We need the chuck arm for our wafer mounter: the arm that hangs the exchangeable wafer chuck, face down, from the lift slide, feeds it suction and tells the machine what it's holding. Customers swap between 200 and 300 mm wafers, and the thin warped ones leak. So it must pass 1,000 l/min with at most 5 kPa lost, then hold 80 kPa of vacuum, losing under 1 kPa a minute when capped. About 40 a year, mid-priced.

The seat must be flat to 0.02 mm, adjustable 0.5 mm up and down for levelling, and nowhere move more than 0.1 mm under a central 100 N push. Chucks weigh up to 10 kg. One person swaps them from the left, and an unscrewed chuck mustn't drop. Keep the arm under 12 kg and within 500 mm high, 400 wide, 450 deep. Fitters grab things, so anything sticking out should stand 100 N. Clean room, 15 to 40 °C, alcohol wipes. 24 V, under 3 W, separate signals for chuck, large chuck and wafer held.

What's fixed, in mm from the chuck axis and seat: the slide face is 290 back, with two columns of four 6.6 holes, 185 apart at 30 pitch, the lowest 252.5 up. The vacuum flange (60 across, 32 bore, four 4.5 holes on a 50 circle, own seal) faces up at 175 left, 42 back, 307.5 up; a post above it, its rear face 81 back, has M4 threads 375.5 and 400.5 up. Chucks have a flat back with a sealed port, four M6 threads on a 180 circle, two T-slots 188 apart (neck 10, head 17, ledge 6, depth 10), stop pins for a 200 round seat, and a sensing nipple 135 left, 45 back. Their backs reach 125 or 175 toward the slide. We're a normal machine builder: welding, sheet metal, turning and milling here, outside firms for castings, plastics, grinding, printing and coating.

---

## What the arm has to resist

Three loads matter. The chuck pushes up with 100 N when it meets the table. It hangs with 100 N while it is unscrewed. A fitter's hand adds 100 N anywhere. At the seat, stiffness and flatness are harder to reach than strength. The leaking wafer sets the bore, because nearly all the flow passes before the wafer seals, at close to room pressure.

## Two plates, so the seat doesn't tilt

The slide offers two bolt columns 185 mm apart. One 15 mm plate on one column would be lighter, but 100 N at 92.5 mm to its side twists it. With 130 mm of width and 300 mm of length, the twist is 9,250 × 300 / (26,000 × 146,000) = 0.0007 rad. The far edge of the seat then moves 0.14 mm, which is over the limit. Two plates load evenly, so the arm has two identical 15 mm plates of 6061, 170 mm apart inside, with a cross plate (the carrier) joining their tips.

The carrier has a 120 mm opening for the suction line, which leaves two strips 25 mm wide and 9 mm thick. As a simple beam 185 mm long in steel, they sag 100 × 185³ / (48 × 205,000 × 3,040) = 0.02 mm. Aluminium would sag 0.06 mm and use most of the allowance, so the carrier is steel, ground and nickel plated. The side plates add under 0.01 mm.

The root holes must meet the slide. Screws alone, with 0.6 mm of clearance over 90 mm, could put a plate 1.9 mm out at the root. Two 4 mm dowels, 66 mm apart with 0.03 mm of play, hold that to 0.13 mm a plate. The slide's 6.6 mm holes take it up.

## A seat that can be levelled without bending

The chuck base is a 200 mm disc of 6061, 9.5 mm thick, hung 1 mm below the carrier. Six M4 screws pull it up against six M4 jack screws, all on a 160 mm circle. At 0.3 N m each pull screw gives 0.3 / (0.2 × 0.004) = 375 N, or 2,250 N in all. That is far above the 200 N of chuck and hand together.

More torque would hold no better and would warp the seat, since pushes and pulls alternate 41 mm apart. The jack tips are bedded once at 0.55 N m, slackened, then set at 0.3 N m. Nuts lock the jacks and adhesive locks the pull screws. The adhesive must be renewed after each adjustment.

## Changing chucks single-handed

Two T-section guides under the base fit the chuck's slots. Their lips start 6.5 mm below the seat, so the 6 mm ledge slides over them. The operator pushes the chuck in until its pins meet the base's rim, then drives four M6 screws from above through 15 mm holes in the carrier. The guides have no stop of their own and rely on the chuck's pins. An unscrewed chuck can still slide out to the left and fall, so the near plate needs a spring catch that snaps in behind those pins and is released by hand, tried with a 10 kg chuck and a 100 N pull. Its shape, spring and fixing have still to be worked out.

## Moving 1,000 l/min

A 25 mm bore gives 0.0167 / 0.00049 = 34 m/s and a velocity head of 0.7 kPa. About four heads are lost in the turns and steps, so near 3 kPa. A 16 mm bore would have 4.1 kPa a head and lose about 16 kPa. No passage here is under 25 mm.

One hose from seat to machine flange would be simplest, but the machine's flange faces up, so the hose would have to turn right over above it, and that long loop would swing at every lift. A rigid duct all the way would strain the seat at each levelling. So the line is split. A clear ribbed PVC hose of 32 mm bore leaves the base and bends to an elbow block beside the near plate. From there a stainless tube rises to a manifold block whose port sits on the machine's flange. The hose must be a grade rated for 90 kPa of vacuum at a 50 mm bend radius, also at 40 °C, where PVC is softer; light duct hose won't do.

Every flanged joint of the duct uses the machine's pattern: 60 mm across, four M4 on 50 mm. Flanges meet metal to metal, and a 1.5 mm groove squeezes a 2 mm cord by 25%.

## Holding the duct

A bent 4 mm stainless bracket carries the elbow block. A hand pulling 100 N at the block's far end, 100 mm from the plate, bends the bracket's slotted leg, where 39 mm of width is left: 10,000 / (39 × 4² / 6) = 96 MPa, against a yield of about 205. A pull across the manifold is harder on it until the foot is bolted down: a 3.42 mm bracket would bend for good at an estimated 95 N, this one at 95 × (4 / 3.42)² = 130 N. The arm itself weighs about 100 N, which leaves little to spare, so it is lifted by its side plates. A slotted foot ties the manifold to the machine's post. Until then, a hand at the foot's tip bends the 8 mm left beside its lower slot: 3,300 / (8 × 3.42² / 6) = 212 MPa, over the 205. The foot must be 4 mm thick, for 155 MPa. Slots let the elbow shift front to back and the foot sideways; in height, and sideways at the port, there is only the play of the screw holes.

## Knowing what is there

Two reflective sensors stand on a strip behind the base, 114 and 164 mm from the axis. The inner one sees any chuck, the outer only the large one. They ride on the base, so levelling doesn't change their distance of 3.5 mm. A differential pressure switch on the near plate faces forward. Its tube ends in a quick coupler for the chuck's nipple. The wafer signal has its own pin, so a swapped plug can't report a held wafer.

A fitter's hand sets the thickness of both holders. A 3.04 mm strip would yield near 29 N, so it is 6 mm thick, for 29 × (6 / 3.04)² = 113 N, and sunk 3 mm into the back of the base, which keeps the sensors at their distance. A 1.52 mm switch bracket would yield near 80 N at the switch's centre and 52 N at its outer edge, so it is 2.5 mm, for 52 × (2.5 / 1.52)² = 141 N at the edge.

## Making forty a year

At this volume no mould or casting pattern is worth its cost, so shapes follow from stock.

- **Side plates, blocks and guides** are milled from plate and bar. Each bore must be reachable from outside, so the manifold's long bore has a cover, which also lets it be brushed out.
- **The base** is cut from stretched plate with equal stock off each side, and its seat is lapped.
- **Spigots and duct flanges** are turned. The flanges are faced and grooved after welding, when distortion is over.
- **Brackets, cover, sensor strip and carrier** are laser cut and, where needed, bent.
- **Bought parts** include the hose, clamps, sensors, switch, coupler, O-rings, dowels, screws, plugs and cables.

The metal parts made here are anodised, plated, polished or passivated for alcohol wiping.

## Order of assembly

1. Weld, machine and leak test the duct.
2. Press the dowels into the carrier and screw it to the side plates.
3. Fit guides, sensors and spigot to the base; hang it, level it and lock it.
4. Push on the hose with slack clamps, insert the elbow's spigot, mount the elbow and tighten.
5. Add duct, manifold, switch and cables.

## Check against the brief

| Target | Verdict |
|---|---|
| 5 kPa loss at 1,000 l/min | About 3 kPa estimated; to be tested |
| 80 kPa, leak under 1 kPa a minute | To be tested |
| Seat flat to 0.02 mm | To be tested, at 15 and 40 °C too. Estimate 0.016 from levelling plus 0.004 from lapping: no margin, so less torque or a thicker base must be tried before release |
| Levelling 0.5 mm each way | Met; the 1 mm gap is still half open at the top |
| Movement under 0.1 mm | Met by calculation: about 0.02 mm in the carrier, under 0.01 mm each in side plates and base |
| Chuck can't drop | **Missed**: safe only while it is on the guides; they are open at both ends, so one person can't swap it safely yet |
| Under 12 kg | Met, about 10 kg |
| 500 × 400 × 450 mm | Met: about 420 high, under 330 wide with plug leads, 392 deep |
| 100 N by hand | **Missed** at the foot's tip until the foot is 4 mm thick. Met by calculation at the sensor strip (113 N), the switch bracket (141 N at its outer edge) and the elbow bracket (130 N across the manifold with its foot loose); the glued cable mounts and the plastic sensors, plugs and switch are to be tested, and guarded if they give way |
| 24 V, under 3 W, three signals | Met, 2.2 W |
| Clean room, 15 to 40 °C | **Missed**: the jack screws are blackened steel, which rusts once alcohol strips its oil: they must be stainless. The other materials suit it; to be tested |
| Fixed interfaces | Met on nominal sizes; the duct's fit in height and sideways, with only screw-hole play to spare, is to be toleranced and tested |
| Mid-priced | Not costed; parts and hours have still to be priced |

The model below doesn't have the chuck's catch, the thicker foot or the stainless jack screws yet; release waits for them.

design.py (build123d, millimetres) builds the pieces and their assembly, and ends with product, the parts list, where each made piece names the folder of its shop programs. Its other words: bodies: what moves as one, the first standing still; joins: how the copies of a body hold; cables: drawn only; order: each copy with the way it comes from, and how far; stands: false if it is held, hung or bolted down; mounted: what a wall, door or bench holds; along: threaded on before the wire is fixed; part_of: the larger machine; in_place: wound, tied or threaded where it sits; carries: the load of its use; yearly: how many are made in a year; spec: the ratings, loads, sizes and flows of such a product; lead: screwed in along its way; harnesses: wires and cables with their ends, holds and runs, cut to length.

FILE: design.py
"""Chuck arm of a wafer mounter, with its suction duct, chuck sensors and pressure switch.

Arm frame: the origin lies on the chuck's axis in the carrier's back face, x runs back along
that axis, z toward the arm's root, and the duct is on the -y side. The module rides on the
machine's lift slide as one body; chuck, valve, vacuum source and 24 V fuse are the machine's.
"""
from functools import cache
from itertools import pairwise
from math import radians, tan

from build123d import *


LEAN = 20
POSE = Pos(0, 0, 105.2) * Rot(0, LEAN, 0)
UP = (Align.CENTER, Align.CENTER, Align.MIN)
DOWN = (Align.CENTER, Align.CENTER, Align.MAX)

# ISO metric screws
PITCH = {3: 0.5, 4: 0.7, 5: 0.8, 6: 1}
CLEAR = {3: 3.4, 4: 4.5, 5: 5.5, 6: 6.6}
HEAD = {3: (5.5, 2.5), 4: (7, 3), 5: (8.5, 4), 6: (10, 5)}  # across, key
WASHERS = {3: (6, 0.5, 0.7), 4: (8, 0.8, 1), 5: (10, 1, 1.3)}  # across, plain, spring
BLIND = {3: (6.5, 7.3), 4: (11, 12.5), 6: (17, 19)}  # tapped depth with the tap's lead of 2.5 pitches, drilled depth
DRILL_POINT = 118

# Side plates
SIDE_T, SIDE_GAP, SIDE_L, SIDE_R = 15, 170, 342, 8
TIP_HALF, ROOT_X, ROOT_Z = 55, 214, 290
SIDE_FILLETS = [(ROOT_X, 238), (17, TIP_HALF)]
SIDE_OUTLINE = [(0, -TIP_HALF), (58, -TIP_HALF), (SIDE_L, 80), (SIDE_L, ROOT_Z), (ROOT_X, ROOT_Z), *SIDE_FILLETS, (0, TIP_HALF)]
WINDOW_D, WINDOWS = 78, [(104, 24), (240, 126)]
TIP_SCREWS = (-45, 0, 45)
TIP_DOWELS, DOWEL_D, DOWEL_L, DOWEL_DRILL = (-33, 33), 4, 12, 3.8  # they keep the two root faces in line
DOWEL_TIGHT, DOWEL_SLIP = (6.5, 3.98, 6), (9, 4.03, 8.5)  # drilled depth, reamer, reamed depth: in carrier and plate
ROOT_HOLES = [ROOT_X + 19 + 30 * k for k in range(4)]  # M6 for the machine's lift slide
ELBOW_HOLES = [(63, 90), (93, 90), (93, 115)]  # M5
SWITCH_HOLES = [(51, -36), (76, -36)]  # M4
SPARE_HOLES = [(51, 14), (282, 265), (322, 265)]  # M4
OUTER = SIDE_GAP / 2 + SIDE_T

# Carrier and chuck base
CARRIER_W, CARRIER_H, CARRIER_T, CARRIER_CORNER, OPENING_D = 2 * OUTER, 170, 9, 1, 120
SINK_D, SINK_DEPTH, ACCESS_D = 11, 6.3, 15
CARRIER_SCREWS = [(side * (OUTER - SIDE_T / 2), z) for side in (-1, 1) for z in TIP_SCREWS]
DOWELS = [(side * (OUTER - SIDE_T / 2), z) for side in (-1, 1) for z in TIP_DOWELS]
BASE_D, BASE_T, BASE_FLAT, LEVEL_GAP = 200, 9.5, 85, 1
SEAT_PORT_D, LIGHT_D, LIGHT_CIRCLE = 30, 20, 100  # the chuck brings its own seal for the port
CHUCK_CIRCLE, SPOT_DEPTH = 180, 2  # M6 screws of the exchangeable chucks
IDLE_CIRCLE = 160  # unused holes, which the carrier covers
LEVEL_CIRCLE = 160  # six screws at 0.3 N m, locked by adhesive, pull the base against six jacks, which nuts lock
BASE_SPARES = [(-90, -20), (-90, 20)]  # M4
JACK_L, NUT_AF, NUT_H, WASHER_T = 20, 7, 3.2, 0.8

# Chuck guides and sensors. The chuck slides in from the duct's side until two 6 mm pins on its back, 80 apart,
# meet the base's rim. Its sensing nipple trails them and ends outside the arm, at y -135, z 45, pointing along x.
# Its targets lie in the seat's plane, 3.5 before the sensors
GUIDE_AT, GUIDE_L, GUIDE_HOLES = 94, 100, [(-20, 0), (20, 0)]
STEM_W, STEM_H, LIP_W, GUIDE_H, CORNER_R = 9.5, 6.5, 16, 9, 2
MAST_AT, MAST_W, MAST_T, MAST_FROM, MAST_TO, MAST_HOLES = 93, 25, 6, -6, 79, [(-7.5, 0), (7.5, 0)]
MAST_SINK, MAST_PLAY = 3, 0.2  # the sensor plate's recess in the base
SENSORS, SENSOR_PITCH, SENSOR_WINDOW, SENSOR_SCREW_L = (21, 71), 19, (13.6, 6.6), 16
SENSOR_HOLES = [(side * SENSOR_PITCH / 2, y) for y in SENSORS for side in (-1, 1)]
SENSOR_W, SENSOR_H, SENSOR_NOSE, SENSOR_EAR, SENSOR_BACK, SENSOR_SOCKET = 13, 6, 9, 12, 20, (10, 3.6, 4)
BOOT_TAPER, BOOT_L = (8, 14), 18

# Duct: each joint is a 60 mm flange with four M4 on a 50 mm circle
BLOCK, ELBOW_L, ELBOW_X, DUCT_Z = 50, 100, 78, 166
HALF = BLOCK / 2
DUCT_Y = -OUTER - ELBOW_L + HALF
BORE_D, PORT_D, PORT_DEPTH = 25, 32, 40
ELBOW_BORE, MANIFOLD_BORE = 75, 149  # drilled to the far port's axis
MANIFOLD_TOP, OUTLET_DROP = 37, 124
MANIFOLD_END = OUTLET_DROP + HALF
DUCT_L, TUBE_D, TUBE_WALL = 185, 34.925, 1.5
FLANGE_D, FLANGE_T, EDGE = 60, 8, 0.5
SOCKET_D, SOCKET_DEPTH = 35.1, 5  # the tube ends 3 inside the mouth, where the torch reaches its seam
TUBE_L = DUCT_L - 2 * (FLANGE_T - SOCKET_DEPTH)
SPIGOT_D, SPIGOT_BORE, SPIGOT_L, SPIGOT_T, SPIGOT_R, NOSE_R = 32.8, 28, 56, 6, 4, 1.5  # the hose is stretched over the neck
CORD, GROOVE_W, GROOVE_DEPTH, PORT_RING, COVER_RING = 2, 2.6, 1.5, 36, 28  # face seals
STRETCH = 0.5  # each O-ring's bore is so much under its groove's, so that it stays in
BOLT_CIRCLE, COVER_D, COVER_T, COVER_CIRCLE = 50, 50, 2.28, 42

# Angle brackets: width, fixed leg, standing leg, thickness, inside radius, corner radius
THICK, MIDDLE, THIN, BEND_R = 4, 3.42, 2.5, 4.5  # the nearest stock sheets
ELBOW_ANGLE = (BLOCK, 65, 51, THICK, BEND_R, 3)
FOOT_ANGLE = (BLOCK, 51, 51, MIDDLE, BEND_R, 3)
SWITCH_ANGLE = (40, 25, 56, THIN, 2.5, 5)
ELBOW_SLOTS, ELBOW_SLOT_L = [(-15, 37), (15, 37)], 38
ELBOW_SEATS = [(x, z) for x in (-15, 15) for z in (18, 43)]
FOOT_DROP, FOOT_SLOTS, FOOT_SLOT_L = 85, [(0, 18), (0, 43)], 42
FOOT_HOLES = [(x, y) for x in (-20, 20) for y in (17, 42)]
ELBOW_SPARES = [(y, z) for y in (-10, 15) for z in (-20, 20)]  # M4
SWITCH_X, SWITCH_Z, SWITCH_OUT, SWITCH_W, SWITCH_H, SWITCH_BASE, SWITCH_THREAD = 63.5, -50, 36, 40, 30, 8, 7
SWITCH_PITCH, SWITCH_EYE, SWITCH_NOTCH, BARB_X, BARB_L = 25, 25, (8, 8), 5.5, 12

# Ribbed hose
HOSE_BORE, HOSE_WALL, HOSE_END, HOSE_LEAD, RIB_R, RIB_START = 32, 1.5, 9, 9, 20, 0.5
HOSE_R = HOSE_BORE / 2 + HOSE_WALL
RIB = [(HOSE_R, 0), (RIB_R, 0.4), (RIB_R, 2.6), (HOSE_R, 3)]  # radius, along the hose
WIRE_H, WIRE_W, WIRE_TURNS, WIRE_BITE = 3, 2, 1.1, 0.2  # the clamp's wire, drawn tight
HOSE_BOW = [(58, 0, 0), (103, 1, 2), (136, 44, 41), (ELBOW_X, 50, DUCT_Z)]  # radius 80 at the spigots, nowhere under 50

# Wiring
MOUNT_W, MOUNT_T, MOUNT_H, CABLE_D, COUPLER_L, COUPLER_TAIL = 19, 1.6, 4.5, 3.7, 23, 8
PLUG_W, PLUG_L, PLUG_IN, CONTACT_PITCH = 9.6, 14, 9, 4.2


def ring(d, count, start=0):
    return [(p.position.X, p.position.Y) for p in PolarLocations(d / 2, count, start).local_locations]


BOLTS, COVER_BOLTS = ring(BOLT_CIRCLE, 4, 45), ring(COVER_CIRCLE, 4)
PULLS, JACKS, LIGHTS = ring(LEVEL_CIRCLE, 6), ring(LEVEL_CIRCLE, 6, 30), ring(LIGHT_CIRCLE, 4)
CHUCK_HOLES, IDLE_HOLES = ring(CHUCK_CIRCLE, 4, 45), ring(IDLE_CIRCLE, 4, 45)
BASE_GUIDE_HOLES = [(x, side * GUIDE_AT) for side in (1, -1) for x, _ in GUIDE_HOLES]
BASE_TAPS = PULLS + BOLTS + BASE_SPARES + [(x, side * MAST_AT) for side in (1, -1) for x, _ in MAST_HOLES]


def frame(origin, x_dir, z_dir):
    return Plane(origin, x_dir, z_dir).location


def on(place, points, height=0):
    return [place * Pos(x, y, height) for x, y in points]


# Faces of the blocks, in their own frames
ELBOW_IN = frame((0, ELBOW_L - HALF, 0), (1, 0, 0), (0, 1, 0))
ELBOW_OUT = frame((HALF, 0, 0), (0, 1, 0), (1, 0, 0))
INLET = frame((-HALF, 0, 0), (0, 1, 0), (-1, 0, 0))
OUTLET = Pos(0, 0, -OUTLET_DROP) * INLET
END = frame((0, 0, -MANIFOLD_END), (1, 0, 0), (0, 0, -1))
FOOT_SEAT = Pos(0, 0, -FOOT_DROP) * ELBOW_OUT
BRACKET_SEAT = frame((0, ELBOW_L - HALF, -HALF), (1, 0, 0), (0, 0, -1))

# Places in the arm frame
FLIP = Rot(180, 0, 0)
NEAR = Plane.XZ.offset(OUTER).location
CARRIER = Plane.YZ.location
BASE = CARRIER * Pos(0, 0, -CARRIER_T - LEVEL_GAP)
GUIDES = [BASE * Pos(0, side * GUIDE_AT, -BASE_T) * FLIP for side in (1, -1)]
MAST = BASE * Pos(0, MAST_AT, -MAST_SINK)
EYES = [MAST * Pos(0, y, MAST_T) for y in SENSORS]
ELBOW = Pos(ELBOW_X, DUCT_Y, DUCT_Z)
MANIFOLD = Pos(BLOCK + DUCT_L, 0, 0) * ELBOW
SPIGOTS = [BASE, ELBOW * ELBOW_IN]
FLANGES = [ELBOW * ELBOW_OUT, MANIFOLD * INLET]
BRACKET = frame((ELBOW_X, -OUTER, DUCT_Z - HALF), (-1, 0, 0), (0, -1, 0))
SWITCH_BRACKET = NEAR * Pos(SWITCH_X, SWITCH_Z)
SWITCH = Pos(SWITCH_X, -OUTER - SWITCH_OUT, SWITCH_Z)
COUPLER = Plane((45.5, -81.5, 102.5), z_dir=(-4, 21, 14)).location
MOUNTS = [CARRIER * Pos(-26, 75), CARRIER * Pos(-90, 75),
          *[NEAR * Pos(x, z) * Rot(0, 0, a) for x, z, a in
            [(33, -28, 90), (37, 35, 90), (114, 104, 0), (206, 216, 43), (226, 263, 90), (330, 279, 0)]]]
INLINE = frame((93, -129, 98), (1, -2, -2), (6, -4, 7))
TAILS = [frame((264, -204, 190), (3, 0, 2), (2, -2, -3)), frame((370, -146, 168), (1, 0, 2), (4, -2, -2)),
         frame((325, -130, 165), (1, 0, 0), (0, 0, -1))]
HANK_X, HANK_Y, HANK_Z, HANK_R = 281, -111, 163, 34  # the long cable's spare length
TWIST_TIES = [frame((HANK_X, HANK_Y, HANK_Z + s * HANK_R), (0, 0, s), (s, 0, 0)) for s in (1, -1)]

# Screws with captive washers: thread, length, seats
SCREWS = {
    "pull": (4, 20, on(CARRIER, PULLS)),
    "guides": (4, 20, on(BASE, BASE_GUIDE_HOLES)),
    "base spigot": (4, 16, on(SPIGOTS[0], BOLTS, SPIGOT_T)),
    "elbow spigot": (4, 16, on(SPIGOTS[1], BOLTS, SPIGOT_T)),
    "elbow flange": (4, 16, on(FLANGES[0], BOLTS, FLANGE_T)),
    "manifold flange": (4, 16, on(FLANGES[1], BOLTS, FLANGE_T)),
    "sensor plate": (4, 12, on(MAST, MAST_HOLES, MAST_T)),
    "elbow": (4, 12, on(ELBOW * BRACKET_SEAT, ELBOW_SEATS, ELBOW_ANGLE[3])),
    "foot": (4, 12, on(MANIFOLD * FOOT_SEAT, FOOT_HOLES, FOOT_ANGLE[3])),
    "switch bracket": (4, 12, on(NEAR, SWITCH_HOLES, SWITCH_ANGLE[3])),
    "elbow bracket": (5, 16, on(NEAR, ELBOW_HOLES, ELBOW_ANGLE[3])),
    "cover": (3, 8, on(MANIFOLD * END, COVER_BOLTS, COVER_T)),
    "switch": (3, 8, on(SWITCH, [(SWITCH_PITCH / 2, s * SWITCH_PITCH / 2) for s in (-1, 1)], SWITCH_ANGLE[3])),
}


def drilled(d, depth, finished=0, finished_depth=0):
    """The room of a blind hole below z = 0, with its drill point and its tapped or reamed length."""
    with BuildPart() as hole:
        with BuildSketch(Plane.XZ):
            Polygon((0, 0), (0, -depth - d / 2 / tan(radians(DRILL_POINT / 2))), (d / 2, -depth), (d / 2, 0), align=None)
        revolve(axis=Axis.Z)
        if finished:
            Cylinder(finished / 2, finished_depth, align=DOWN)
    return hole.part


TAPPED = {m: drilled(m - PITCH[m], deep, m, thread) for m, (thread, deep) in BLIND.items()}


def seal_groove(bore):
    """Vacuum draws the O-ring inward, so it sits on the groove's inner wall."""
    with BuildPart() as groove:
        with BuildSketch():
            Circle(bore / 2 + GROOVE_W)
            Circle(bore / 2, mode=Mode.SUBTRACT)
        extrude(amount=GROOVE_DEPTH)
    return groove.part


def angle(width, fixed, standing, t, r, corner):
    """A bent angle with its heel on the x axis: the fixed leg along y, the other along z."""
    with BuildPart() as bent:
        with BuildSketch(Plane.YZ) as section:
            Polygon((0, 0), (fixed, 0), (fixed, t), (t, t), (t, standing), (0, standing), align=None)
            fillet(section.vertices().sort_by_distance((t, t, 0))[0], r)
            fillet(section.vertices().sort_by_distance((0, 0, 0))[0], r + t)
        extrude(amount=width / 2, both=True)
        fillet(bent.edges().filter_by(Axis.Z).group_by(Axis.Y)[-1], corner)
        fillet(bent.edges().filter_by(Axis.Y).group_by(Axis.Z)[-1], corner)
    return bent.part


# Made pieces

def make_side_plate():
    reamed = drilled(DOWEL_DRILL, *DOWEL_SLIP)
    with BuildPart() as plate:
        with BuildSketch() as outline:
            Polygon(*SIDE_OUTLINE, align=None)
            fillet([outline.vertices().sort_by_distance((*p, 0))[0] for p in SIDE_FILLETS], SIDE_R)
        extrude(amount=-SIDE_T)
        for d, places in (WINDOW_D, WINDOWS), (5, ELBOW_HOLES), (4, SWITCH_HOLES + SPARE_HOLES):
            with Locations(*places):
                Hole(d / 2)
        with Locations(*[Pos(0, y, -SIDE_T / 2) * Rot(0, -90, 0) for y in TIP_SCREWS],
                       *[Pos(x, ROOT_Z, -SIDE_T / 2) * Rot(-90, 0, 0) for x in ROOT_HOLES]):
            add(TAPPED[6], mode=Mode.SUBTRACT)
        with Locations(*[Pos(0, y, -SIDE_T / 2) * Rot(0, -90, 0) for y in TIP_DOWELS]):
            add(reamed, mode=Mode.SUBTRACT)
    return plate.part


def make_carrier():
    reamed = drilled(DOWEL_DRILL, *DOWEL_TIGHT)
    with BuildPart() as carrier:
        with BuildSketch() as outline:
            Rectangle(CARRIER_W, CARRIER_H)
            chamfer(outline.vertices(), CARRIER_CORNER)
        extrude(amount=-CARRIER_T)
        Hole(OPENING_D / 2)
        for d, places in (ACCESS_D, CHUCK_HOLES), (CLEAR[4], PULLS), (4, JACKS):
            with Locations(*places):
                Hole(d / 2)
        with Locations(*on(FLIP, CARRIER_SCREWS, CARRIER_T)):
            CounterBoreHole(CLEAR[6] / 2, SINK_D / 2, SINK_DEPTH)
        with Locations(*DOWELS):
            add(reamed, mode=Mode.SUBTRACT)
    return carrier.part


def make_chuck_base():
    with BuildPart() as base:
        Cylinder(BASE_D / 2, BASE_T, align=DOWN)
        split(bisect_by=Plane.YZ.offset(BASE_FLAT), keep=Keep.BOTTOM)
        with BuildSketch(), Locations((0, MAST_AT + (MAST_FROM + MAST_TO) / 2)):  # recess, open at the rim
            RectangleRounded(MAST_W + 2 * MAST_PLAY, MAST_TO - MAST_FROM + 2 * MAST_PLAY, CORNER_R + MAST_PLAY)
        extrude(amount=-MAST_SINK, mode=Mode.SUBTRACT)
        Hole(SEAT_PORT_D / 2)
        for d, places in (LIGHT_D, LIGHTS), (CLEAR[6], IDLE_HOLES), (CLEAR[4], BASE_GUIDE_HOLES), (4, BASE_TAPS):
            with Locations(*places):
                Hole(d / 2)
        with Locations(*CHUCK_HOLES):
            CounterBoreHole(CLEAR[6] / 2, SINK_D / 2, SPOT_DEPTH)
    return base.part


def make_chuck_guide():
    with BuildPart() as guide:
        with BuildSketch():
            RectangleRounded(GUIDE_L, STEM_W, CORNER_R)
        extrude(amount=STEM_H)
        with BuildSketch(Plane.XY.offset(STEM_H)):
            RectangleRounded(GUIDE_L, LIP_W, CORNER_R)
        extrude(amount=GUIDE_H - STEM_H)
        with Locations(*GUIDE_HOLES):
            Hole(4 / 2)
    return guide.part


def make_sensor_plate():
    with BuildPart() as plate:
        with BuildSketch():
            with Locations((0, (MAST_FROM + MAST_TO) / 2)):
                RectangleRounded(MAST_W, MAST_TO - MAST_FROM, CORNER_R)
            with Locations(*[(0, y) for y in SENSORS]):
                Rectangle(*SENSOR_WINDOW, mode=Mode.SUBTRACT)
        extrude(amount=MAST_T)
        for d, places in (CLEAR[4], MAST_HOLES), (3, SENSOR_HOLES):
            with Locations(*places):
                Hole(d / 2)
    return plate.part


def make_hose_spigot():
    groove = seal_groove(PORT_RING)
    bore, neck, rim = SPIGOT_BORE / 2, SPIGOT_D / 2, FLANGE_D / 2
    with BuildPart() as spigot:
        with BuildSketch(Plane.XZ) as section:
            Polygon((bore, 0), (rim, 0), (rim, SPIGOT_T), (neck, SPIGOT_T), (neck, SPIGOT_L), (bore, SPIGOT_L), align=None)
            fillet(section.vertices().sort_by_distance((neck, SPIGOT_T, 0))[0], SPIGOT_R)
            fillet(section.vertices().sort_by_distance((neck, SPIGOT_L, 0))[0], NOSE_R)
            chamfer(section.vertices().group_by(Axis.X)[-1], EDGE)
        revolve(axis=Axis.Z)
        add(groove, mode=Mode.SUBTRACT)
        with Locations(*BOLTS):
            Hole(CLEAR[4] / 2)
    return spigot.part


def make_duct_flange():
    groove = seal_groove(PORT_RING)
    with BuildPart() as flange:
        Cylinder(FLANGE_D / 2, FLANGE_T, align=UP)
        chamfer(flange.edges().filter_by(GeomType.CIRCLE), EDGE)
        with Locations((0, 0, FLANGE_T)):
            CounterBoreHole(PORT_D / 2, SOCKET_D / 2, SOCKET_DEPTH)  # the tube's socket
        add(groove, mode=Mode.SUBTRACT)
        with Locations(*BOLTS):
            Hole(CLEAR[4] / 2)
    return flange.part


def make_duct_tube():
    with BuildPart() as tube:
        Cylinder(TUBE_D / 2, TUBE_L, align=UP)
        Hole(TUBE_D / 2 - TUBE_WALL)
    return tube.part


def make_elbow_block():
    bore = drilled(BORE_D, ELBOW_BORE)
    with BuildPart() as block:
        with Locations(ELBOW_IN):
            Box(BLOCK, BLOCK, ELBOW_L, align=DOWN)
            add(bore, mode=Mode.SUBTRACT)
        with Locations(ELBOW_OUT):
            Hole(PORT_D / 2, PORT_DEPTH)
        with Locations(*on(ELBOW_IN, BOLTS), *on(ELBOW_OUT, BOLTS), *on(BRACKET_SEAT, ELBOW_SEATS), *on(INLET, ELBOW_SPARES)):
            add(TAPPED[4], mode=Mode.SUBTRACT)
    return block.part


def make_manifold_block():
    bore, groove = drilled(BORE_D, MANIFOLD_BORE), seal_groove(COVER_RING)
    with BuildPart() as block:
        with Locations(END):
            Box(BLOCK, BLOCK, MANIFOLD_END + MANIFOLD_TOP, align=DOWN)
            add(bore, mode=Mode.SUBTRACT)
        with Locations(END * FLIP):
            add(groove, mode=Mode.SUBTRACT)
        with Locations(INLET, OUTLET):
            Hole(PORT_D / 2, PORT_DEPTH)
        with Locations(*on(INLET, BOLTS), *on(OUTLET, BOLTS), *on(FOOT_SEAT, FOOT_HOLES)):
            add(TAPPED[4], mode=Mode.SUBTRACT)
        with Locations(*on(END, COVER_BOLTS)):
            add(TAPPED[3], mode=Mode.SUBTRACT)
    return block.part


def make_end_cover():
    with BuildPart() as cover:
        Cylinder(COVER_D / 2, COVER_T, align=UP)
        with Locations(*COVER_BOLTS):
            Hole(CLEAR[3] / 2)
    return cover.part


def make_elbow_bracket():
    blank = angle(*ELBOW_ANGLE)
    with BuildPart() as bracket:
        add(blank)
        with BuildSketch(), Locations(*ELBOW_SLOTS):
            SlotOverall(ELBOW_SLOT_L, CLEAR[5], rotation=90)
        extrude(amount=ELBOW_ANGLE[3], mode=Mode.SUBTRACT)
        with Locations(*on(Plane.XZ.location, ELBOW_SEATS)):
            Hole(CLEAR[4] / 2)
    return bracket.part


def make_manifold_foot():
    blank = angle(*FOOT_ANGLE)
    with BuildPart() as foot:
        add(blank)
        with Locations(*FOOT_HOLES):
            Hole(CLEAR[4] / 2)
        with BuildSketch(Plane.XZ), Locations(*FOOT_SLOTS):
            SlotOverall(FOOT_SLOT_L, CLEAR[4])
        extrude(amount=-FOOT_ANGLE[3], mode=Mode.SUBTRACT)
    return foot.part


def make_switch_bracket():
    blank = angle(*SWITCH_ANGLE)
    wide, reach = SWITCH_NOTCH
    with BuildPart() as bracket:
        add(blank)
        Box(wide, 2 * reach, 2 * reach, mode=Mode.SUBTRACT)
        with Locations(*[(x - SWITCH_X, z - SWITCH_Z) for x, z in SWITCH_HOLES]):
            Hole(CLEAR[4] / 2)
        with Locations(Plane.XZ.location * Pos(0, SWITCH_OUT)):
            Hole(SWITCH_EYE / 2)
            with GridLocations(SWITCH_PITCH, SWITCH_PITCH, 2, 2):
                Hole(CLEAR[3] / 2)
    return bracket.part


# Bought pieces

@cache
def hose_path():
    (a, b), (d, c) = [[(s * Pos(0, 0, z)).position for z in (HOSE_END, SPIGOT_L)] for s in SPIGOTS]
    with BuildLine() as path:
        Line(a, b)
        Bezier(b, *HOSE_BOW, c)
        Line(c, d)
    return path.wire()


@cache
def hose_station(s):
    """The plane across the hose, s from its end at the chuck base."""
    path = hose_path()
    way = path % (s / path.length)
    return Plane(path @ (s / path.length), way.cross(Vector(1, -1, 0)), way)


def hose_valley(turn, degrees):
    """The place on the hose's axis whose x points between two ribs."""
    s = RIB_START + (RIB[-1][1] + HOSE_LEAD) / 2 + HOSE_LEAD * (turn + degrees / 360)
    return hose_station(s).location * Rot(0, 0, degrees)


def make_hose():
    """Soft wall and helical rib, skinned turn by turn along the bent axis."""
    length, steps = hose_path().length, 18

    def rail(r, s):
        points = [hose_station(s + HOSE_LEAD * k / steps).from_local_coords(Vector(r, 0).rotate(Axis.Z, 360 * k / steps))
                  for k in range(steps + 1)]
        return Edge.make_spline(points, parameters=list(range(steps + 1)))

    turns = int((length - 2 * RIB_START - RIB[-1][1]) / HOSE_LEAD)
    rails = [rail(r, RIB_START + HOSE_LEAD * n + s) for n in range(turns) for r, s in RIB]
    rims = [Edge.make_circle(HOSE_R, hose_station(s)) for s in (0, length)]
    bores = [Wire.make_circle(HOSE_BORE / 2, hose_station(s)) for s in (0, length)]
    skin = [Face.make_surface_from_curves(a, b) for a, b in pairwise([rims[0], *rails, rims[1]])]
    rib_ends = [Face(Wire.make_polygon([e @ t for e in four])) for t, four in ((0, rails[:4]), (1, rails[-4:]))]
    ends = [Face(Wire(rim), [bore]) for rim, bore in zip(rims, bores)]
    return Solid(Shell([*skin, *rib_ends, *ends, *Shell.sweep(bores[0], hose_path()).faces()]))


def make_hose_clamp():
    """Worm band for ribbed hose: the wire under the band presses the wall between the ribs."""
    rise = WIRE_TURNS * HOSE_LEAD
    with BuildPart() as wire:
        with BuildLine() as coil:
            Helix(HOSE_LEAD, rise, HOSE_R - WIRE_BITE + WIRE_H / 2, center=(0, 0, -rise / 2))
        with BuildSketch(Plane(coil.line @ 0, (1, 0, 0), (0, 1, 0))):
            Rectangle(WIRE_H, WIRE_W)
        sweep(is_frenet=True)
    with BuildPart() as hook:
        with BuildLine():
            FilletPolyline((RIB_R - 0.5, 0), (RIB_R + 4, 0), (RIB_R, 12), radius=2)
        with BuildSketch(Plane.YZ.offset(RIB_R - 0.5)):
            Circle(1.2)
        sweep()
    with BuildPart() as clamp:
        Cylinder(RIB_R + 0.8, 13)
        with Locations(Pos(RIB_R + 5, 0) * Rot(90, 0, 0)):
            Cylinder(4.5, 18)
            Cylinder(2.2, 25)
            with Locations((-3.5, 0)):
                Box(5, 14, 18)
        with BuildSketch(Plane.XZ.offset(10.5)), Locations((RIB_R + 5, 0)):
            RegularPolygon(4, 6, major_radius=False)
        extrude(amount=5)
        with Locations(Rot(0, 0, 100), FLIP * Rot(0, 0, 62)):  # the wire's ends hook through the band
            add(hook.part)
        Hole(RIB_R)
        with PolarLocations(RIB_R, 6, 32, 48):
            Box(3, 1.2, 6, mode=Mode.SUBTRACT)
        add(wire.part, rotation=(0, 0, -180 * WIRE_TURNS))
    return clamp.part


def make_cap_screw(m, length, washers=False):
    """ISO 4762; with captive washers the origin lies under the plain one."""
    across, key = HEAD[m]
    washer_d, plain, spring = WASHERS[m] if washers else (0, 0, 0)
    with BuildPart() as screw:
        with Locations((0, 0, plain + spring)):
            Cylinder(across / 2, m, align=UP)
            Cylinder(m / 2, length, align=DOWN)
        ends = screw.edges().filter_by(GeomType.CIRCLE).sort_by(Axis.Z)
        chamfer([ends[0], ends[-1]], m / 10)
        with Locations((0, 0, plain + spring + m)), PolarLocations(across / 2 + 0.95, 24):  # knurl
            Cylinder(1, m, align=DOWN, mode=Mode.SUBTRACT)
        if washers:
            Cylinder(washer_d / 2, plain, align=UP)
            Cylinder(across / 2 - 0.2, plain + spring, align=UP)
        with BuildSketch(Plane.XY.offset(plain + spring + m)):
            RegularPolygon(key / 2, 6, major_radius=False)
        extrude(amount=-0.55 * m, mode=Mode.SUBTRACT)
    return screw.part


def make_sensor_screw():
    with BuildPart() as screw:
        Cylinder(2.8, 2.4, align=UP)
        fillet(screw.edges().sort_by(Axis.Z)[-1], 1.2)
        Cylinder(1.5, SENSOR_SCREW_L, align=DOWN)
        with Locations((0, 0, 2.4)), PolarLocations(0, 2, 0, 180):
            Box(3, 0.7, 1.4, align=DOWN, mode=Mode.SUBTRACT)
    return screw.part


def make_jack_screw():
    with BuildPart() as screw:
        Cylinder(2, JACK_L, align=DOWN)
        chamfer(screw.edges().sort_by(Axis.Z)[0], 0.45)
        with BuildSketch():
            RegularPolygon(1, 6, major_radius=False)
        extrude(amount=-2.5, mode=Mode.SUBTRACT)
    return screw.part


def make_dowel():
    with BuildPart() as dowel:
        Cylinder(DOWEL_D / 2, DOWEL_L, align=UP)
        chamfer(dowel.edges().filter_by(GeomType.CIRCLE), DOWEL_D / 10)
    return dowel.part


def make_lock_nut():
    with BuildPart() as nut:
        with BuildSketch():
            RegularPolygon(NUT_AF / 2, 6, major_radius=False)
        extrude(amount=NUT_H)
        Hole(2)
    return nut.part


def make_washer():
    with BuildPart() as washer:
        Cylinder(4.5, WASHER_T, align=UP)
        Hole(2.15)
    return washer.part


def make_o_ring(groove):
    with BuildPart() as seal:
        Torus((groove - STRETCH + CORD) / 2, CORD / 2)
    return seal.part


def make_sensor():
    with BuildPart() as sensor:
        Box(25, 7, SENSOR_EAR, align=UP)
        Box(SENSOR_W, 8, 16, align=UP)
        Box(SENSOR_W, SENSOR_H, SENSOR_BACK, align=UP)
        Box(SENSOR_W, SENSOR_H, SENSOR_NOSE, align=DOWN)
        with Locations((0, 0, -SENSOR_NOSE)), GridLocations(5.6, 0, 2, 1):
            Box(5, 4, 1, mode=Mode.SUBTRACT)  # sender and receiver
        with Locations((0, 0, SENSOR_BACK)):
            Box(*SENSOR_SOCKET, align=DOWN, mode=Mode.SUBTRACT)
        with Locations((0, SENSOR_H / 2, SENSOR_BACK - 2.5)):
            Box(6, 3, 2, mode=Mode.SUBTRACT)  # latch window
        with GridLocations(SENSOR_PITCH, 0, 2, 1):
            Hole(1.6)
            with Locations(Pos(0, 0, 7.5) * Rot(90, 0, 0)):
                Hole(1.75)
    return sensor.part


def make_sensor_plug():
    with BuildPart() as plug:
        with BuildSketch(Plane.XY.offset(BOOT_TAPER[0])):
            RectangleRounded(SENSOR_W, SENSOR_H, 1)
        with BuildSketch(Plane.XY.offset(BOOT_TAPER[1])):
            RectangleRounded(6.5, 5.5, 2.5)
        loft()
        extrude(plug.faces().sort_by(Axis.Z)[-1], BOOT_L - BOOT_TAPER[1])
        extrude(plug.faces().sort_by(Axis.Z)[0], BOOT_TAPER[0])
        Box(*SENSOR_SOCKET, align=DOWN)
        with BuildSketch(Plane.YZ), Locations((SENSOR_SOCKET[1] / 2, -1.6)):  # latch barb
            Polygon((0, 0), (0, -1.7), (0.4, 0), align=None)
        extrude(amount=2.5, both=True)
    return plug.part


def make_switch_base():
    with BuildPart() as base:
        with BuildSketch():
            RectangleRounded(SWITCH_W, SWITCH_W, 3)
        extrude(amount=-SWITCH_BASE)
        with Locations((-SWITCH_W / 2 - 1.5, 0, -3)):
            Box(3, 10, 15, align=DOWN)  # cable outlet
        with GridLocations(2 * BARB_X, 0, 2, 1):
            Cylinder(2, BARB_L, align=UP)
            with Locations((0, 0, BARB_L)):
                Cone(2.4, 2, 4, align=DOWN)
            Cylinder(1, BARB_L, align=UP, mode=Mode.SUBTRACT)
        with GridLocations(SWITCH_PITCH, SWITCH_PITCH, 2, 2):
            Hole(3 / 2, SWITCH_THREAD)
    return base.part


def make_switch_case():
    with BuildPart() as case:
        with BuildSketch(Plane.XY.offset(-SWITCH_BASE)):
            RectangleRounded(SWITCH_W, SWITCH_W, 3)
        extrude(amount=SWITCH_BASE - SWITCH_H)
        fillet(case.edges().group_by(Axis.Z)[0], 1)
        with Locations((0, 0, -13.5)), GridLocations(16, SWITCH_W, 2, 2):
            Box(5.5, 3, 2, mode=Mode.SUBTRACT)  # latch windows
        with Locations((0, 0, -SWITCH_H)):
            Box(14, 30, 1, mode=Mode.SUBTRACT)  # display
    return case.part


def make_coupler():
    with BuildPart() as coupler:
        Cylinder(3.8, COUPLER_L, align=UP)
        Cylinder(4.2, 1, align=UP)
        with BuildSketch(Plane.XY.offset(4)):
            RegularPolygon(4.5, 6, major_radius=False)
        extrude(amount=7)
        for z, length in (11.4, 1.2), (13, 1.4), (14.8, 1.4), (16.6, 5):  # grooved sleeve
            with Locations((0, 0, z)):
                Cylinder(4.8, length, align=UP)
        Cylinder(2, COUPLER_TAIL, align=DOWN)  # barb inside the tube
        with Locations((0, 0, -COUPLER_TAIL)):
            Cone(2, 2.4, 4, align=UP)
        Hole(1.25)
        with Locations((0, 0, COUPLER_L)):
            Hole(2.3, 9)
    return coupler.part


def make_tie_mount():
    with BuildPart() as mount:
        Box(MOUNT_W, MOUNT_W, MOUNT_T, align=UP)
        Box(6.5, 6.5, MOUNT_H, align=UP)
        with BuildSketch(Plane.XZ.rotated((0, 0, 45)), Plane.XZ.rotated((0, 0, -45))):
            Polygon((-12.5, MOUNT_T), (12.5, MOUNT_T), (4, MOUNT_H), (-4, MOUNT_H), align=None)
        extrude(amount=0.6, both=True)
        with Locations((0, 0, 1.8)), PolarLocations(0, 2, 0, 180):
            Box(MOUNT_W, 3.2, 1.5, align=UP, mode=Mode.SUBTRACT)
    return mount.part


def make_twist_tie():
    with BuildPart() as tie:
        with Locations((0, 0, -1.3), (0, 0, 0), (0, 0, 1.3)):
            Torus(5.9, 0.75)
    return tie.part


def make_machine_plug():
    """The wires leave at z = 0."""
    with BuildPart() as housing:
        Box(PLUG_W, PLUG_W, PLUG_L, align=UP)
        with BuildSketch(Plane.YZ), Locations((PLUG_W / 2, PLUG_L)):  # latch
            Polygon((0, -5), (3.4, -5), (3.4, 6), (1.2, 5), (1.2, 4), (2.3, 4), (2.3, -2), (0, -2), align=None)
        extrude(amount=2, both=True)
        with GridLocations(CONTACT_PITCH, CONTACT_PITCH, 2, 2):
            Box(3.7, 3.7, PLUG_L + PLUG_IN, align=UP)
            Box(2.7, 2.7, PLUG_L + PLUG_IN, align=UP, mode=Mode.SUBTRACT)
    return housing.part


def fitted(m, length):
    """All screws of one size, in their places."""
    screw = make_cap_screw(m, length, washers=True)
    return [place * screw for *size, seats in SCREWS.values() if size == [m, length] for place in seats]


def placed(piece, places):
    return [place * piece for place in places]

if __name__ == "__main__":
    in_groove = Pos(0, 0, GROOVE_DEPTH / 2)
    assembly = Compound(children=[
        *placed(make_side_plate(), [NEAR, Pos(0, SIDE_GAP + SIDE_T) * NEAR]),  # Side plate
        CARRIER * make_carrier(),  # Carrier-1
        BASE * make_chuck_base(),  # Chuck base-1
        *placed(make_chuck_guide(), GUIDES),  # Chuck guide
        MAST * make_sensor_plate(),  # Sensor plate-1
        *placed(make_hose_spigot(), SPIGOTS),  # Hose spigot
        ELBOW * make_elbow_block(),  # Elbow block-1
        BRACKET * make_elbow_bracket(),  # Elbow bracket-1
        *placed(make_duct_flange(), FLANGES),  # Duct flange
        FLANGES[0] * Pos(0, 0, FLANGE_T - SOCKET_DEPTH) * make_duct_tube(),  # Duct tube-1
        MANIFOLD * make_manifold_block(),  # Manifold block-1
        MANIFOLD * END * make_end_cover(),  # End cover-1
        MANIFOLD * FOOT_SEAT * make_manifold_foot(),  # Manifold foot-1
        SWITCH_BRACKET * make_switch_bracket(),  # Switch bracket-1
        make_hose(),  # Hose-1
        *placed(make_hose_clamp(), [hose_valley(1, 90), hose_valley(34, 75) * FLIP]),  # Hose clamp
        *placed(make_o_ring(PORT_RING), [f * in_groove for f in SPIGOTS + FLANGES]),  # Flange O-ring
        MANIFOLD * END * FLIP * in_groove * make_o_ring(COVER_RING),  # Cover O-ring-1
        *placed(make_sensor(), EYES),  # Sensor
        *placed(make_sensor_plug(), [e * Pos(0, 0, SENSOR_BACK) for e in EYES]),  # Sensor plug
        SWITCH * make_switch_base(),  # Pressure switch-1
        SWITCH * make_switch_case(),  # Pressure switch case-1
        COUPLER * make_coupler(),  # Quick coupler-1
        *placed(make_tie_mount(), MOUNTS),  # Tie mount
        *placed(make_twist_tie(), TWIST_TIES),  # Twist tie
        *placed(make_machine_plug(), TAILS),  # Machine plug
        *placed(make_cap_screw(6, 16), on(CARRIER * FLIP, CARRIER_SCREWS, CARRIER_T - SINK_DEPTH)),  # Carrier screw
        *placed(make_dowel(), on(CARRIER, DOWELS, -DOWEL_L / 2)),  # Dowel
        *placed(make_jack_screw(), on(BASE, JACKS, JACK_L)),  # Jack screw
        *placed(make_washer(), on(CARRIER, JACKS)),  # Washer
        *placed(make_lock_nut(), on(CARRIER, JACKS, WASHER_T)),  # Lock nut
        *placed(make_sensor_screw(), on(MAST, SENSOR_HOLES, MAST_T + SENSOR_EAR)),  # Sensor screw
        *fitted(3, 8),  # Screw M3x8
        *fitted(4, 12),  # Screw M4x12
        *fitted(4, 16),  # Screw M4x16
        *fitted(4, 20),  # Screw M4x20
        *fitted(5, 16),  # Screw M5x16
    ])
    assembly.locate(POSE)


def at(x, y, z, place=Location()):
    """A point of the arm frame, or of a place in it, as the product lies."""
    return [round(v, 6) for v in (POSE * place * Pos(x, y, z)).position]


def way(x, y, z, place=Location()):
    return list((Vector(at(x, y, z, place)) - Vector(at(0, 0, 0, place))).normalized())


def copies(name, count):
    return [f"{name}-{k + 1}" for k in range(count)]


def put(names, place, travel=30, sign=1):
    """A step of assembly along the z axis of a place."""
    return {"put": [names] if isinstance(names, str) else names, "from": way(0, 0, sign, place), "travel": travel}


def screw_on(job):
    m, length, seats = SCREWS[job]
    earlier = list(SCREWS.values())[:list(SCREWS).index(job)]
    first = sum(len(s) for *size, s in earlier if size == [m, length])
    return put(copies(f"Screw M{m}x{length}", first + len(seats))[first:], seats[0], length)


def screw_beside_tube(job, flange):
    """Between the duct's flanges each screw comes in from the side."""
    return [{"put": [name], "path": [list(Vector(way(0, 0, 1, flange)) * 20), list(Vector(way(x, y, 0, flange)) * 40)]}
            for name, (x, y) in zip(screw_on(job)["put"], BOLTS)]


def made(folder, material, finish):
    return {"folder": folder, "material": material, "finish": finish}


def bought(name, material, finish, grams, **more):
    return {"bought": name, "material": material, "finish": finish, "grams": grams, **more}


def sems(m, length):
    locked = " and thread-locking adhesive" * ((m, length) == SCREWS["pull"][:2])
    return {"bought": f"socket cap screw M{m}x{length} A2 with captive spring and plain washers{locked}", **A2,
            "threads": [{"male": True, "d": m, "pitch": PITCH[m], "from": [0, 0, 0], "to": [0, 0, sum(WASHERS[m][1:]) - length]}]}


def end(place, z, sign=1, **kind):
    return {"at": at(0, 0, z, place), "out": way(0, 0, sign, place), "row": way(1, 0, 0, place), **kind}


def tie(k, lift):
    return {f"t{k}": {"tie": f"Tie mount-{k}", "at": at(0, 0, MOUNT_H + lift, MOUNTS[k - 1]), "along": way(1, 0, 0, MOUNTS[k - 1])}}


def strand(k):
    """The long cable passes the two twist ties in turn, each time at another place in the bundle."""
    place = TWIST_TIES[k % 2] * Rot(0, 0, 36 * k)
    return {"by": f"Twist tie-{k % 2 + 1}", "at": at(3.3, 0, 0, place), "along": way(0, 0, 1, place)}


def cable(unit, outer_end, signal_pin=3):
    """Supply, return and signal of one unit, to its three pins of the inline connector."""
    first = 3 * UNITS.index(unit)
    return {"kind": "3x0.2 sensor cable", "d": CABLE_D, "from": outer_end, "to": "inline",
            "cores": [[net, str(pin), str(first + k), colour, 0.05] for k, (net, pin, colour) in
                      enumerate([("+24V", 1, "brown"), ("0V", 2, "blue"), (unit, signal_pin, "black")], 1)]}


UNITS = ["CHUCK", "LARGE", "VACUUM"]
ALUMINIUM, STAINLESS, STEEL, BLACK = "aluminium 6061-T6", "stainless steel 304", "mild steel S235", "black anodised"
A2 = {"material": STAINLESS, "finish": "stainless steel"}
SWITCH_NAME = "digital differential pressure switch 0 to -100 kPa, 24 V 1 W"

product = {
    "name": "Wafer mounter chuck vacuum assembly",
    "yearly": 40,
    "part_of": "wafer mounter",
    "stands": False,
    "mounted": ["Side plate-1", "Side plate-2", "Manifold foot-1"],
    "pieces": {
        "Side plate": made("side_plate", ALUMINIUM, BLACK),
        "Carrier": made("carrier", STEEL, "nickel"),
        "Chuck base": made("chuck_base", ALUMINIUM, BLACK),
        "Chuck guide": made("chuck_guide", STAINLESS, "stainless steel"),
        "Sensor plate": made("sensor_plate", STAINLESS, "stainless steel"),
        "Hose spigot": made("hose_spigot", STAINLESS, "stainless steel"),
        "Elbow block": made("elbow_block", ALUMINIUM, BLACK),
        "Elbow bracket": made("elbow_bracket", STAINLESS, "stainless steel"),
        "Duct flange": made("duct_flange", STAINLESS, "polished stainless steel"),
        "Duct tube": made("duct_tube", STAINLESS, "polished stainless steel"),
        "Manifold block": made("manifold_block", ALUMINIUM, BLACK),
        "End cover": made("end_cover", STAINLESS, "stainless steel"),
        "Manifold foot": made("manifold_foot", STAINLESS, "stainless steel"),
        "Switch bracket": made("switch_bracket", STEEL, "zinc steel"),
        "Hose": bought("PVC suction hose 32 x 40, wall 1.5, rigid helical rib, rated -0.9 bar at bend radius 50, cut to 337",
                       "PVC", "#6fae7c clear plastic", 105, flexible=True),
        "Hose clamp": bought("worm-drive hose clamp with wire, for ribbed hose 32", STAINLESS, "stainless steel", 28),
        "Flange O-ring": {"bought": f"ORING {PORT_RING - STRETCH}x{CORD}", "material": "rubber FKM"},
        "Cover O-ring": {"bought": f"ORING {COVER_RING - STRETCH}x{CORD}", "material": "rubber FKM"},
        "Sensor": bought("convergent reflective photo sensor 24 V 0.6 W", "PC", "black plastic", 5),
        "Sensor plug": bought("3-pin sensor plug with shrink boot", "PA6", "black plastic", 2),
        "Pressure switch": bought(SWITCH_NAME, "PBT-GF30", "black plastic", 30, threads=[
            {"male": False, "d": 3, "pitch": PITCH[3], "from": list(p.position), "to": list(p.position - (0, 0, SWITCH_THREAD))}
            for p in GridLocations(SWITCH_PITCH, SWITCH_PITCH, 2, 2)]),
        "Pressure switch case": bought(SWITCH_NAME, "ABS", "#d9d8cc plastic", 30),  # cover of the same unit
        "Quick coupler": bought("miniature quick coupler socket with barb for 6 x 4 tube", "brass C360", "chrome", 9),
        "Tie mount": bought("self-adhesive cable tie mount 19 x 19", "PA6", "black plastic", 1),
        "Twist tie": bought("plastic-coated twist tie wire", "PVC", "#2fae8c plastic", 0.5, flexible=True),  # has a steel core
        "Machine plug": bought("Mini-Fit 2x2 free-hanging plug housing", "PA6", "white plastic", 2),
        "Carrier screw": {"bought": "ISO4762 M6x16 with nylon locking patch", **A2},
        "Dowel": {"bought": f"ISO2338 {DOWEL_D}x{DOWEL_L}", **A2},
        "Jack screw": {"bought": f"ISO4026 M4x{JACK_L}", "finish": "blackened steel"},
        "Washer": {"bought": "ISO7089 M4", **A2},
        "Lock nut": {"bought": "ISO4032 M4", **A2},
        "Sensor screw": {"bought": f"ISO7045 M3x{SENSOR_SCREW_L} with nylon locking patch", **A2},
        **{f"Screw M{m}x{length}": sems(m, length) for m, length, _ in SCREWS.values()},
    },
    "bodies": {"arm": []},  # levelling (0.5 each way) and the slotted brackets are set once and clamped
    "joins": [
        *[[flange, "Duct tube-1", "weld"] for flange in copies("Duct flange", 2)],  # TIG all round inside the bore, argon purged
        *[[dowel, "Carrier-1", "press"] for dowel in copies("Dowel", len(DOWELS))],
        *[["Hose-1", other, "clamp"] for other in copies("Hose spigot", 2) + copies("Hose clamp", 2)],
        *[[f"Sensor plug-{k}", f"Sensor-{k}", "snap"] for k in (1, 2)],
        # the mounts stick by their own foam pads
        *[[mount, "Carrier-1" if k < 2 else "Side plate-1", "glue"] for k, mount in enumerate(copies("Tie mount", len(MOUNTS)))],
    ],
    "spec": {
        "volts": 24, "watts": 2.2, "wafer": 300, "range_c": [15, 40], "mbar": 200, "grams": 10100,
        "vacuum": ["Chuck base-1", *copies("Hose spigot", 2), "Hose-1", "Elbow block-1", *copies("Duct flange", 2), "Duct tube-1",
                   "Manifold block-1", "End cover-1", *copies("Flange O-ring", 4), "Cover O-ring-1",
                   "Quick coupler-1", "Pressure switch-1"],
        "flows": [{"of": "air", "bar": -0.8, "in": at(0, 0, SPIGOT_T, BASE), "out": at(0, 0, -15, MANIFOLD * OUTLET), "bore": BORE_D}],
        "mates": [["Chuck base-1", "PCD 180"], ["Manifold block-1", "PCD 50"],
                  ["Side plate-1", "M6"], ["Side plate-2", "M6"], ["Manifold foot-1", "slotted foot"],
                  ["Quick coupler-1", "miniature coupler socket"]],
    },
    "carries": [{"on": ["Chuck base-1"], "newtons": 100, "way": way(1, 0, 0)},  # contact force
                {"on": copies("Chuck guide", 2), "newtons": 100, "way": way(-1, 0, 0)}],  # the chuck, before it is screwed on
    "harnesses": [
        {"name": "Head",
         "ends": {"inline": end(INLINE, 0, -1, by="Mini-Fit 2x5", mates="Arm.inline"),
                  "switch": end(SWITCH * Pos(0, 0, -14) * Rot(0, -90, 0), SWITCH_W / 2 + 3, on="Pressure switch-1", by="lead"),
                  **{f"s{k}": end(place, SENSOR_BACK + BOOT_L, on=f"Sensor-{k}", drawn=f"Sensor plug-{k}",
                                  by="SPOX 3", keyed="marker sleeve") for k, place in enumerate(EYES, 1)}},  # the sensors' own plugs
         "holds": {**tie(1, 3.2), **tie(2, 3.2), **tie(3, 2), **tie(4, 2), "fork": {"at": at(62, -111, 66), "along": way(4, -1, 2)},
                   "b1": {"at": at(53.2, 1, 113), "along": way(8, 1, -1)}, "b2": {"at": at(56, 3, 148), "along": way(2, 2, -4)}},
         "runs": [["inline", 38, "fork", 72, at(36, -111, 60), at(16, -108, 67), "t2", 65, "t1"],
                  ["fork", 44, at(46, -108, 55), "t4", 64, "t3", 65, at(28, -112, -48), at(25, -128, -62), "switch"],
                  ["t1", 125, at(20, 10, 86), at(48, 28, 98), at(65, 15, 106), "b1"],
                  ["t1", 135, at(20, 12, 92), at(48, 28, 108), at(60, 14, 128), "b2"],
                  {"via": ["b1", 22, "s1"], "cover": "shrink"}, {"via": ["b2", 32, "s2"], "cover": "shrink"}],
         "cables": [cable(*pair) for pair in zip(UNITS, ["s1", "s2", "switch"])]},
        {"name": "Arm",
         "ends": {"inline": end(INLINE, 0, by="Mini-Fit 2x5", mates="Head.inline"),
                  **{f"p{k}": end(place, 0, -1, drawn=f"Machine plug-{k}", by="Mini-Fit 2x2", keyed="marker sleeve")
                     for k, place in enumerate(TAILS, 1)}},
         "holds": {**tie(6, 3.9), **tie(7, 3.9), **{f"h{k}": strand(k) for k in (*range(7), 8)}},
         "runs": [["inline", 165, at(122, -134, 138), at(152, -114, 182), "t6", 53, "t7"],
                  ["t7", 156, at(238, -114, 277), at(258, -134, 258), at(260, -175, 215), "p1"],
                  ["t7", 212, at(245, -112, 276), at(282, -106, 230), at(325, -122, 190), "p2"],
                  ["t7", 132, at(240, -116, 278), at(253, -114, 255), at(260, -110, 212), "h0",
                   *[x for k in range(1, 7) for x in (104 + 8 * k, at(HANK_X - (-1) ** k * (HANK_R + 3 * k), HANK_Y, HANK_Z), f"h{k}")],
                   222, at(311, -116, 202), at(319, -116, 233), at(291, -118, 258), at(259, -122, 249), at(247, -122, 220), "h8", 68, "p3"]],
         # the vacuum signal has a pin of its own, so that a swapped plug can't report a held wafer
         "cables": [cable(*row) for row in zip(UNITS, ["p1", "p2", "p3"], [3, 3, 4])]},
        # pushed home over both barbs; in use it bends forward outside the near plate, to the chuck's nipple
        {"name": "Sensing tube",
         "ends": {"barb": end(SWITCH * Pos(BARB_X, 0), 1, on="Pressure switch-1", by="fitting"),
                  "coupler": end(COUPLER, 0, -1, on="Quick coupler-1", by="fitting")},
         "runs": [["barb", 180, at(62, -139, 0), at(55, -137, 38), at(50, -116, 76), "coupler"]],
         "cables": [{"kind": "black PU hose 6x4", "d": 6, "from": "barb", "to": "coupler"}]},
    ],
    "order": [
        {"group": "weldment", "steps": [
            {"put": ["Duct tube-1"]}, put("Duct flange-1", FLANGES[0], sign=-1), put("Duct flange-2", FLANGES[1], sign=-1)]},
        {"group": "duct", "steps": [
            {"put": ["@weldment"]}, put("Flange O-ring-3", FLANGES[0], sign=-1), put("Flange O-ring-4", FLANGES[1], sign=-1)]},
        *[{"group": f"spigot {k}", "steps": [{"put": [f"Hose spigot-{k}"]}, put(f"Flange O-ring-{k}", place, sign=-1)]}
          for k, place in enumerate(SPIGOTS, 1)],
        {"group": "head", "steps": [
            {"put": ["Chuck base-1"]},
            put(copies("Chuck guide", 2), GUIDES[0]), screw_on("guides"),
            put("Sensor plate-1", BASE), screw_on("sensor plate"),
            put(copies("Sensor", 2), BASE), put(copies("Sensor screw", 4), BASE),
            put("@spigot 1", BASE), screw_on("base spigot")]},
        {"group": "elbow", "steps": [
            {"put": ["Elbow block-1"]}, put("Elbow bracket-1", BRACKET_SEAT), screw_on("elbow"),
            put("@spigot 2", ELBOW_IN), screw_on("elbow spigot")]},
        {"group": "manifold", "steps": [
            {"put": ["Manifold block-1"]}, put("Cover O-ring-1", END), put("End cover-1", END), screw_on("cover"),
            put("Manifold foot-1", FOOT_SEAT), screw_on("foot")]},
        {"group": "switch", "steps": [
            {"put": ["Pressure switch-1", "Pressure switch case-1"]}, put("Switch bracket-1", SWITCH), screw_on("switch")]},
        {"group": "hose", "steps": [  # each slack clamp is screwed on along the rib
            {"put": ["Hose-1"]},
            *[{**put(f"Hose clamp-{k}", place, 36, -1), "lead": HOSE_LEAD, "at": at(0, 0, 0, place)} for k, place in enumerate(SPIGOTS, 1)]]},
        {"put": ["Carrier-1"]}, put(copies("Dowel", len(DOWELS)), CARRIER),
        put(copies("Side plate", 2), CARRIER), put(copies("Carrier screw", 6), CARRIER, sign=-1),
        put(copies("Jack screw", 6), CARRIER), put("@head", CARRIER, 80, -1), screw_on("pull"),
        put(copies("Washer", 6), CARRIER), put(copies("Lock nut", 6), CARRIER),
        # the hose goes onto the base's spigot, the elbow's spigot into its free end; then the clamps are tightened
        put("@hose", BASE, 60), put("@elbow", NEAR, 80), screw_on("elbow bracket"),
        put("@duct", ELBOW_OUT), *screw_beside_tube("elbow flange", FLANGES[0]),
        put("@manifold", ELBOW_OUT), *screw_beside_tube("manifold flange", FLANGES[1]),
        put("@switch", NEAR), screw_on("switch bracket"),
        put(copies("Tie mount", 2), CARRIER, 10), put(copies("Tie mount", len(MOUNTS))[2:], NEAR, 10),
        put(copies("Sensor plug", 2), BASE, 6),
        {"put": copies("Twist tie", 2), "in_place": "tied"},
        put("Machine plug-1", NEAR), put(["Machine plug-2", "Machine plug-3"], CARRIER), put("Quick coupler-1", COUPLER, 10),
    ],
}
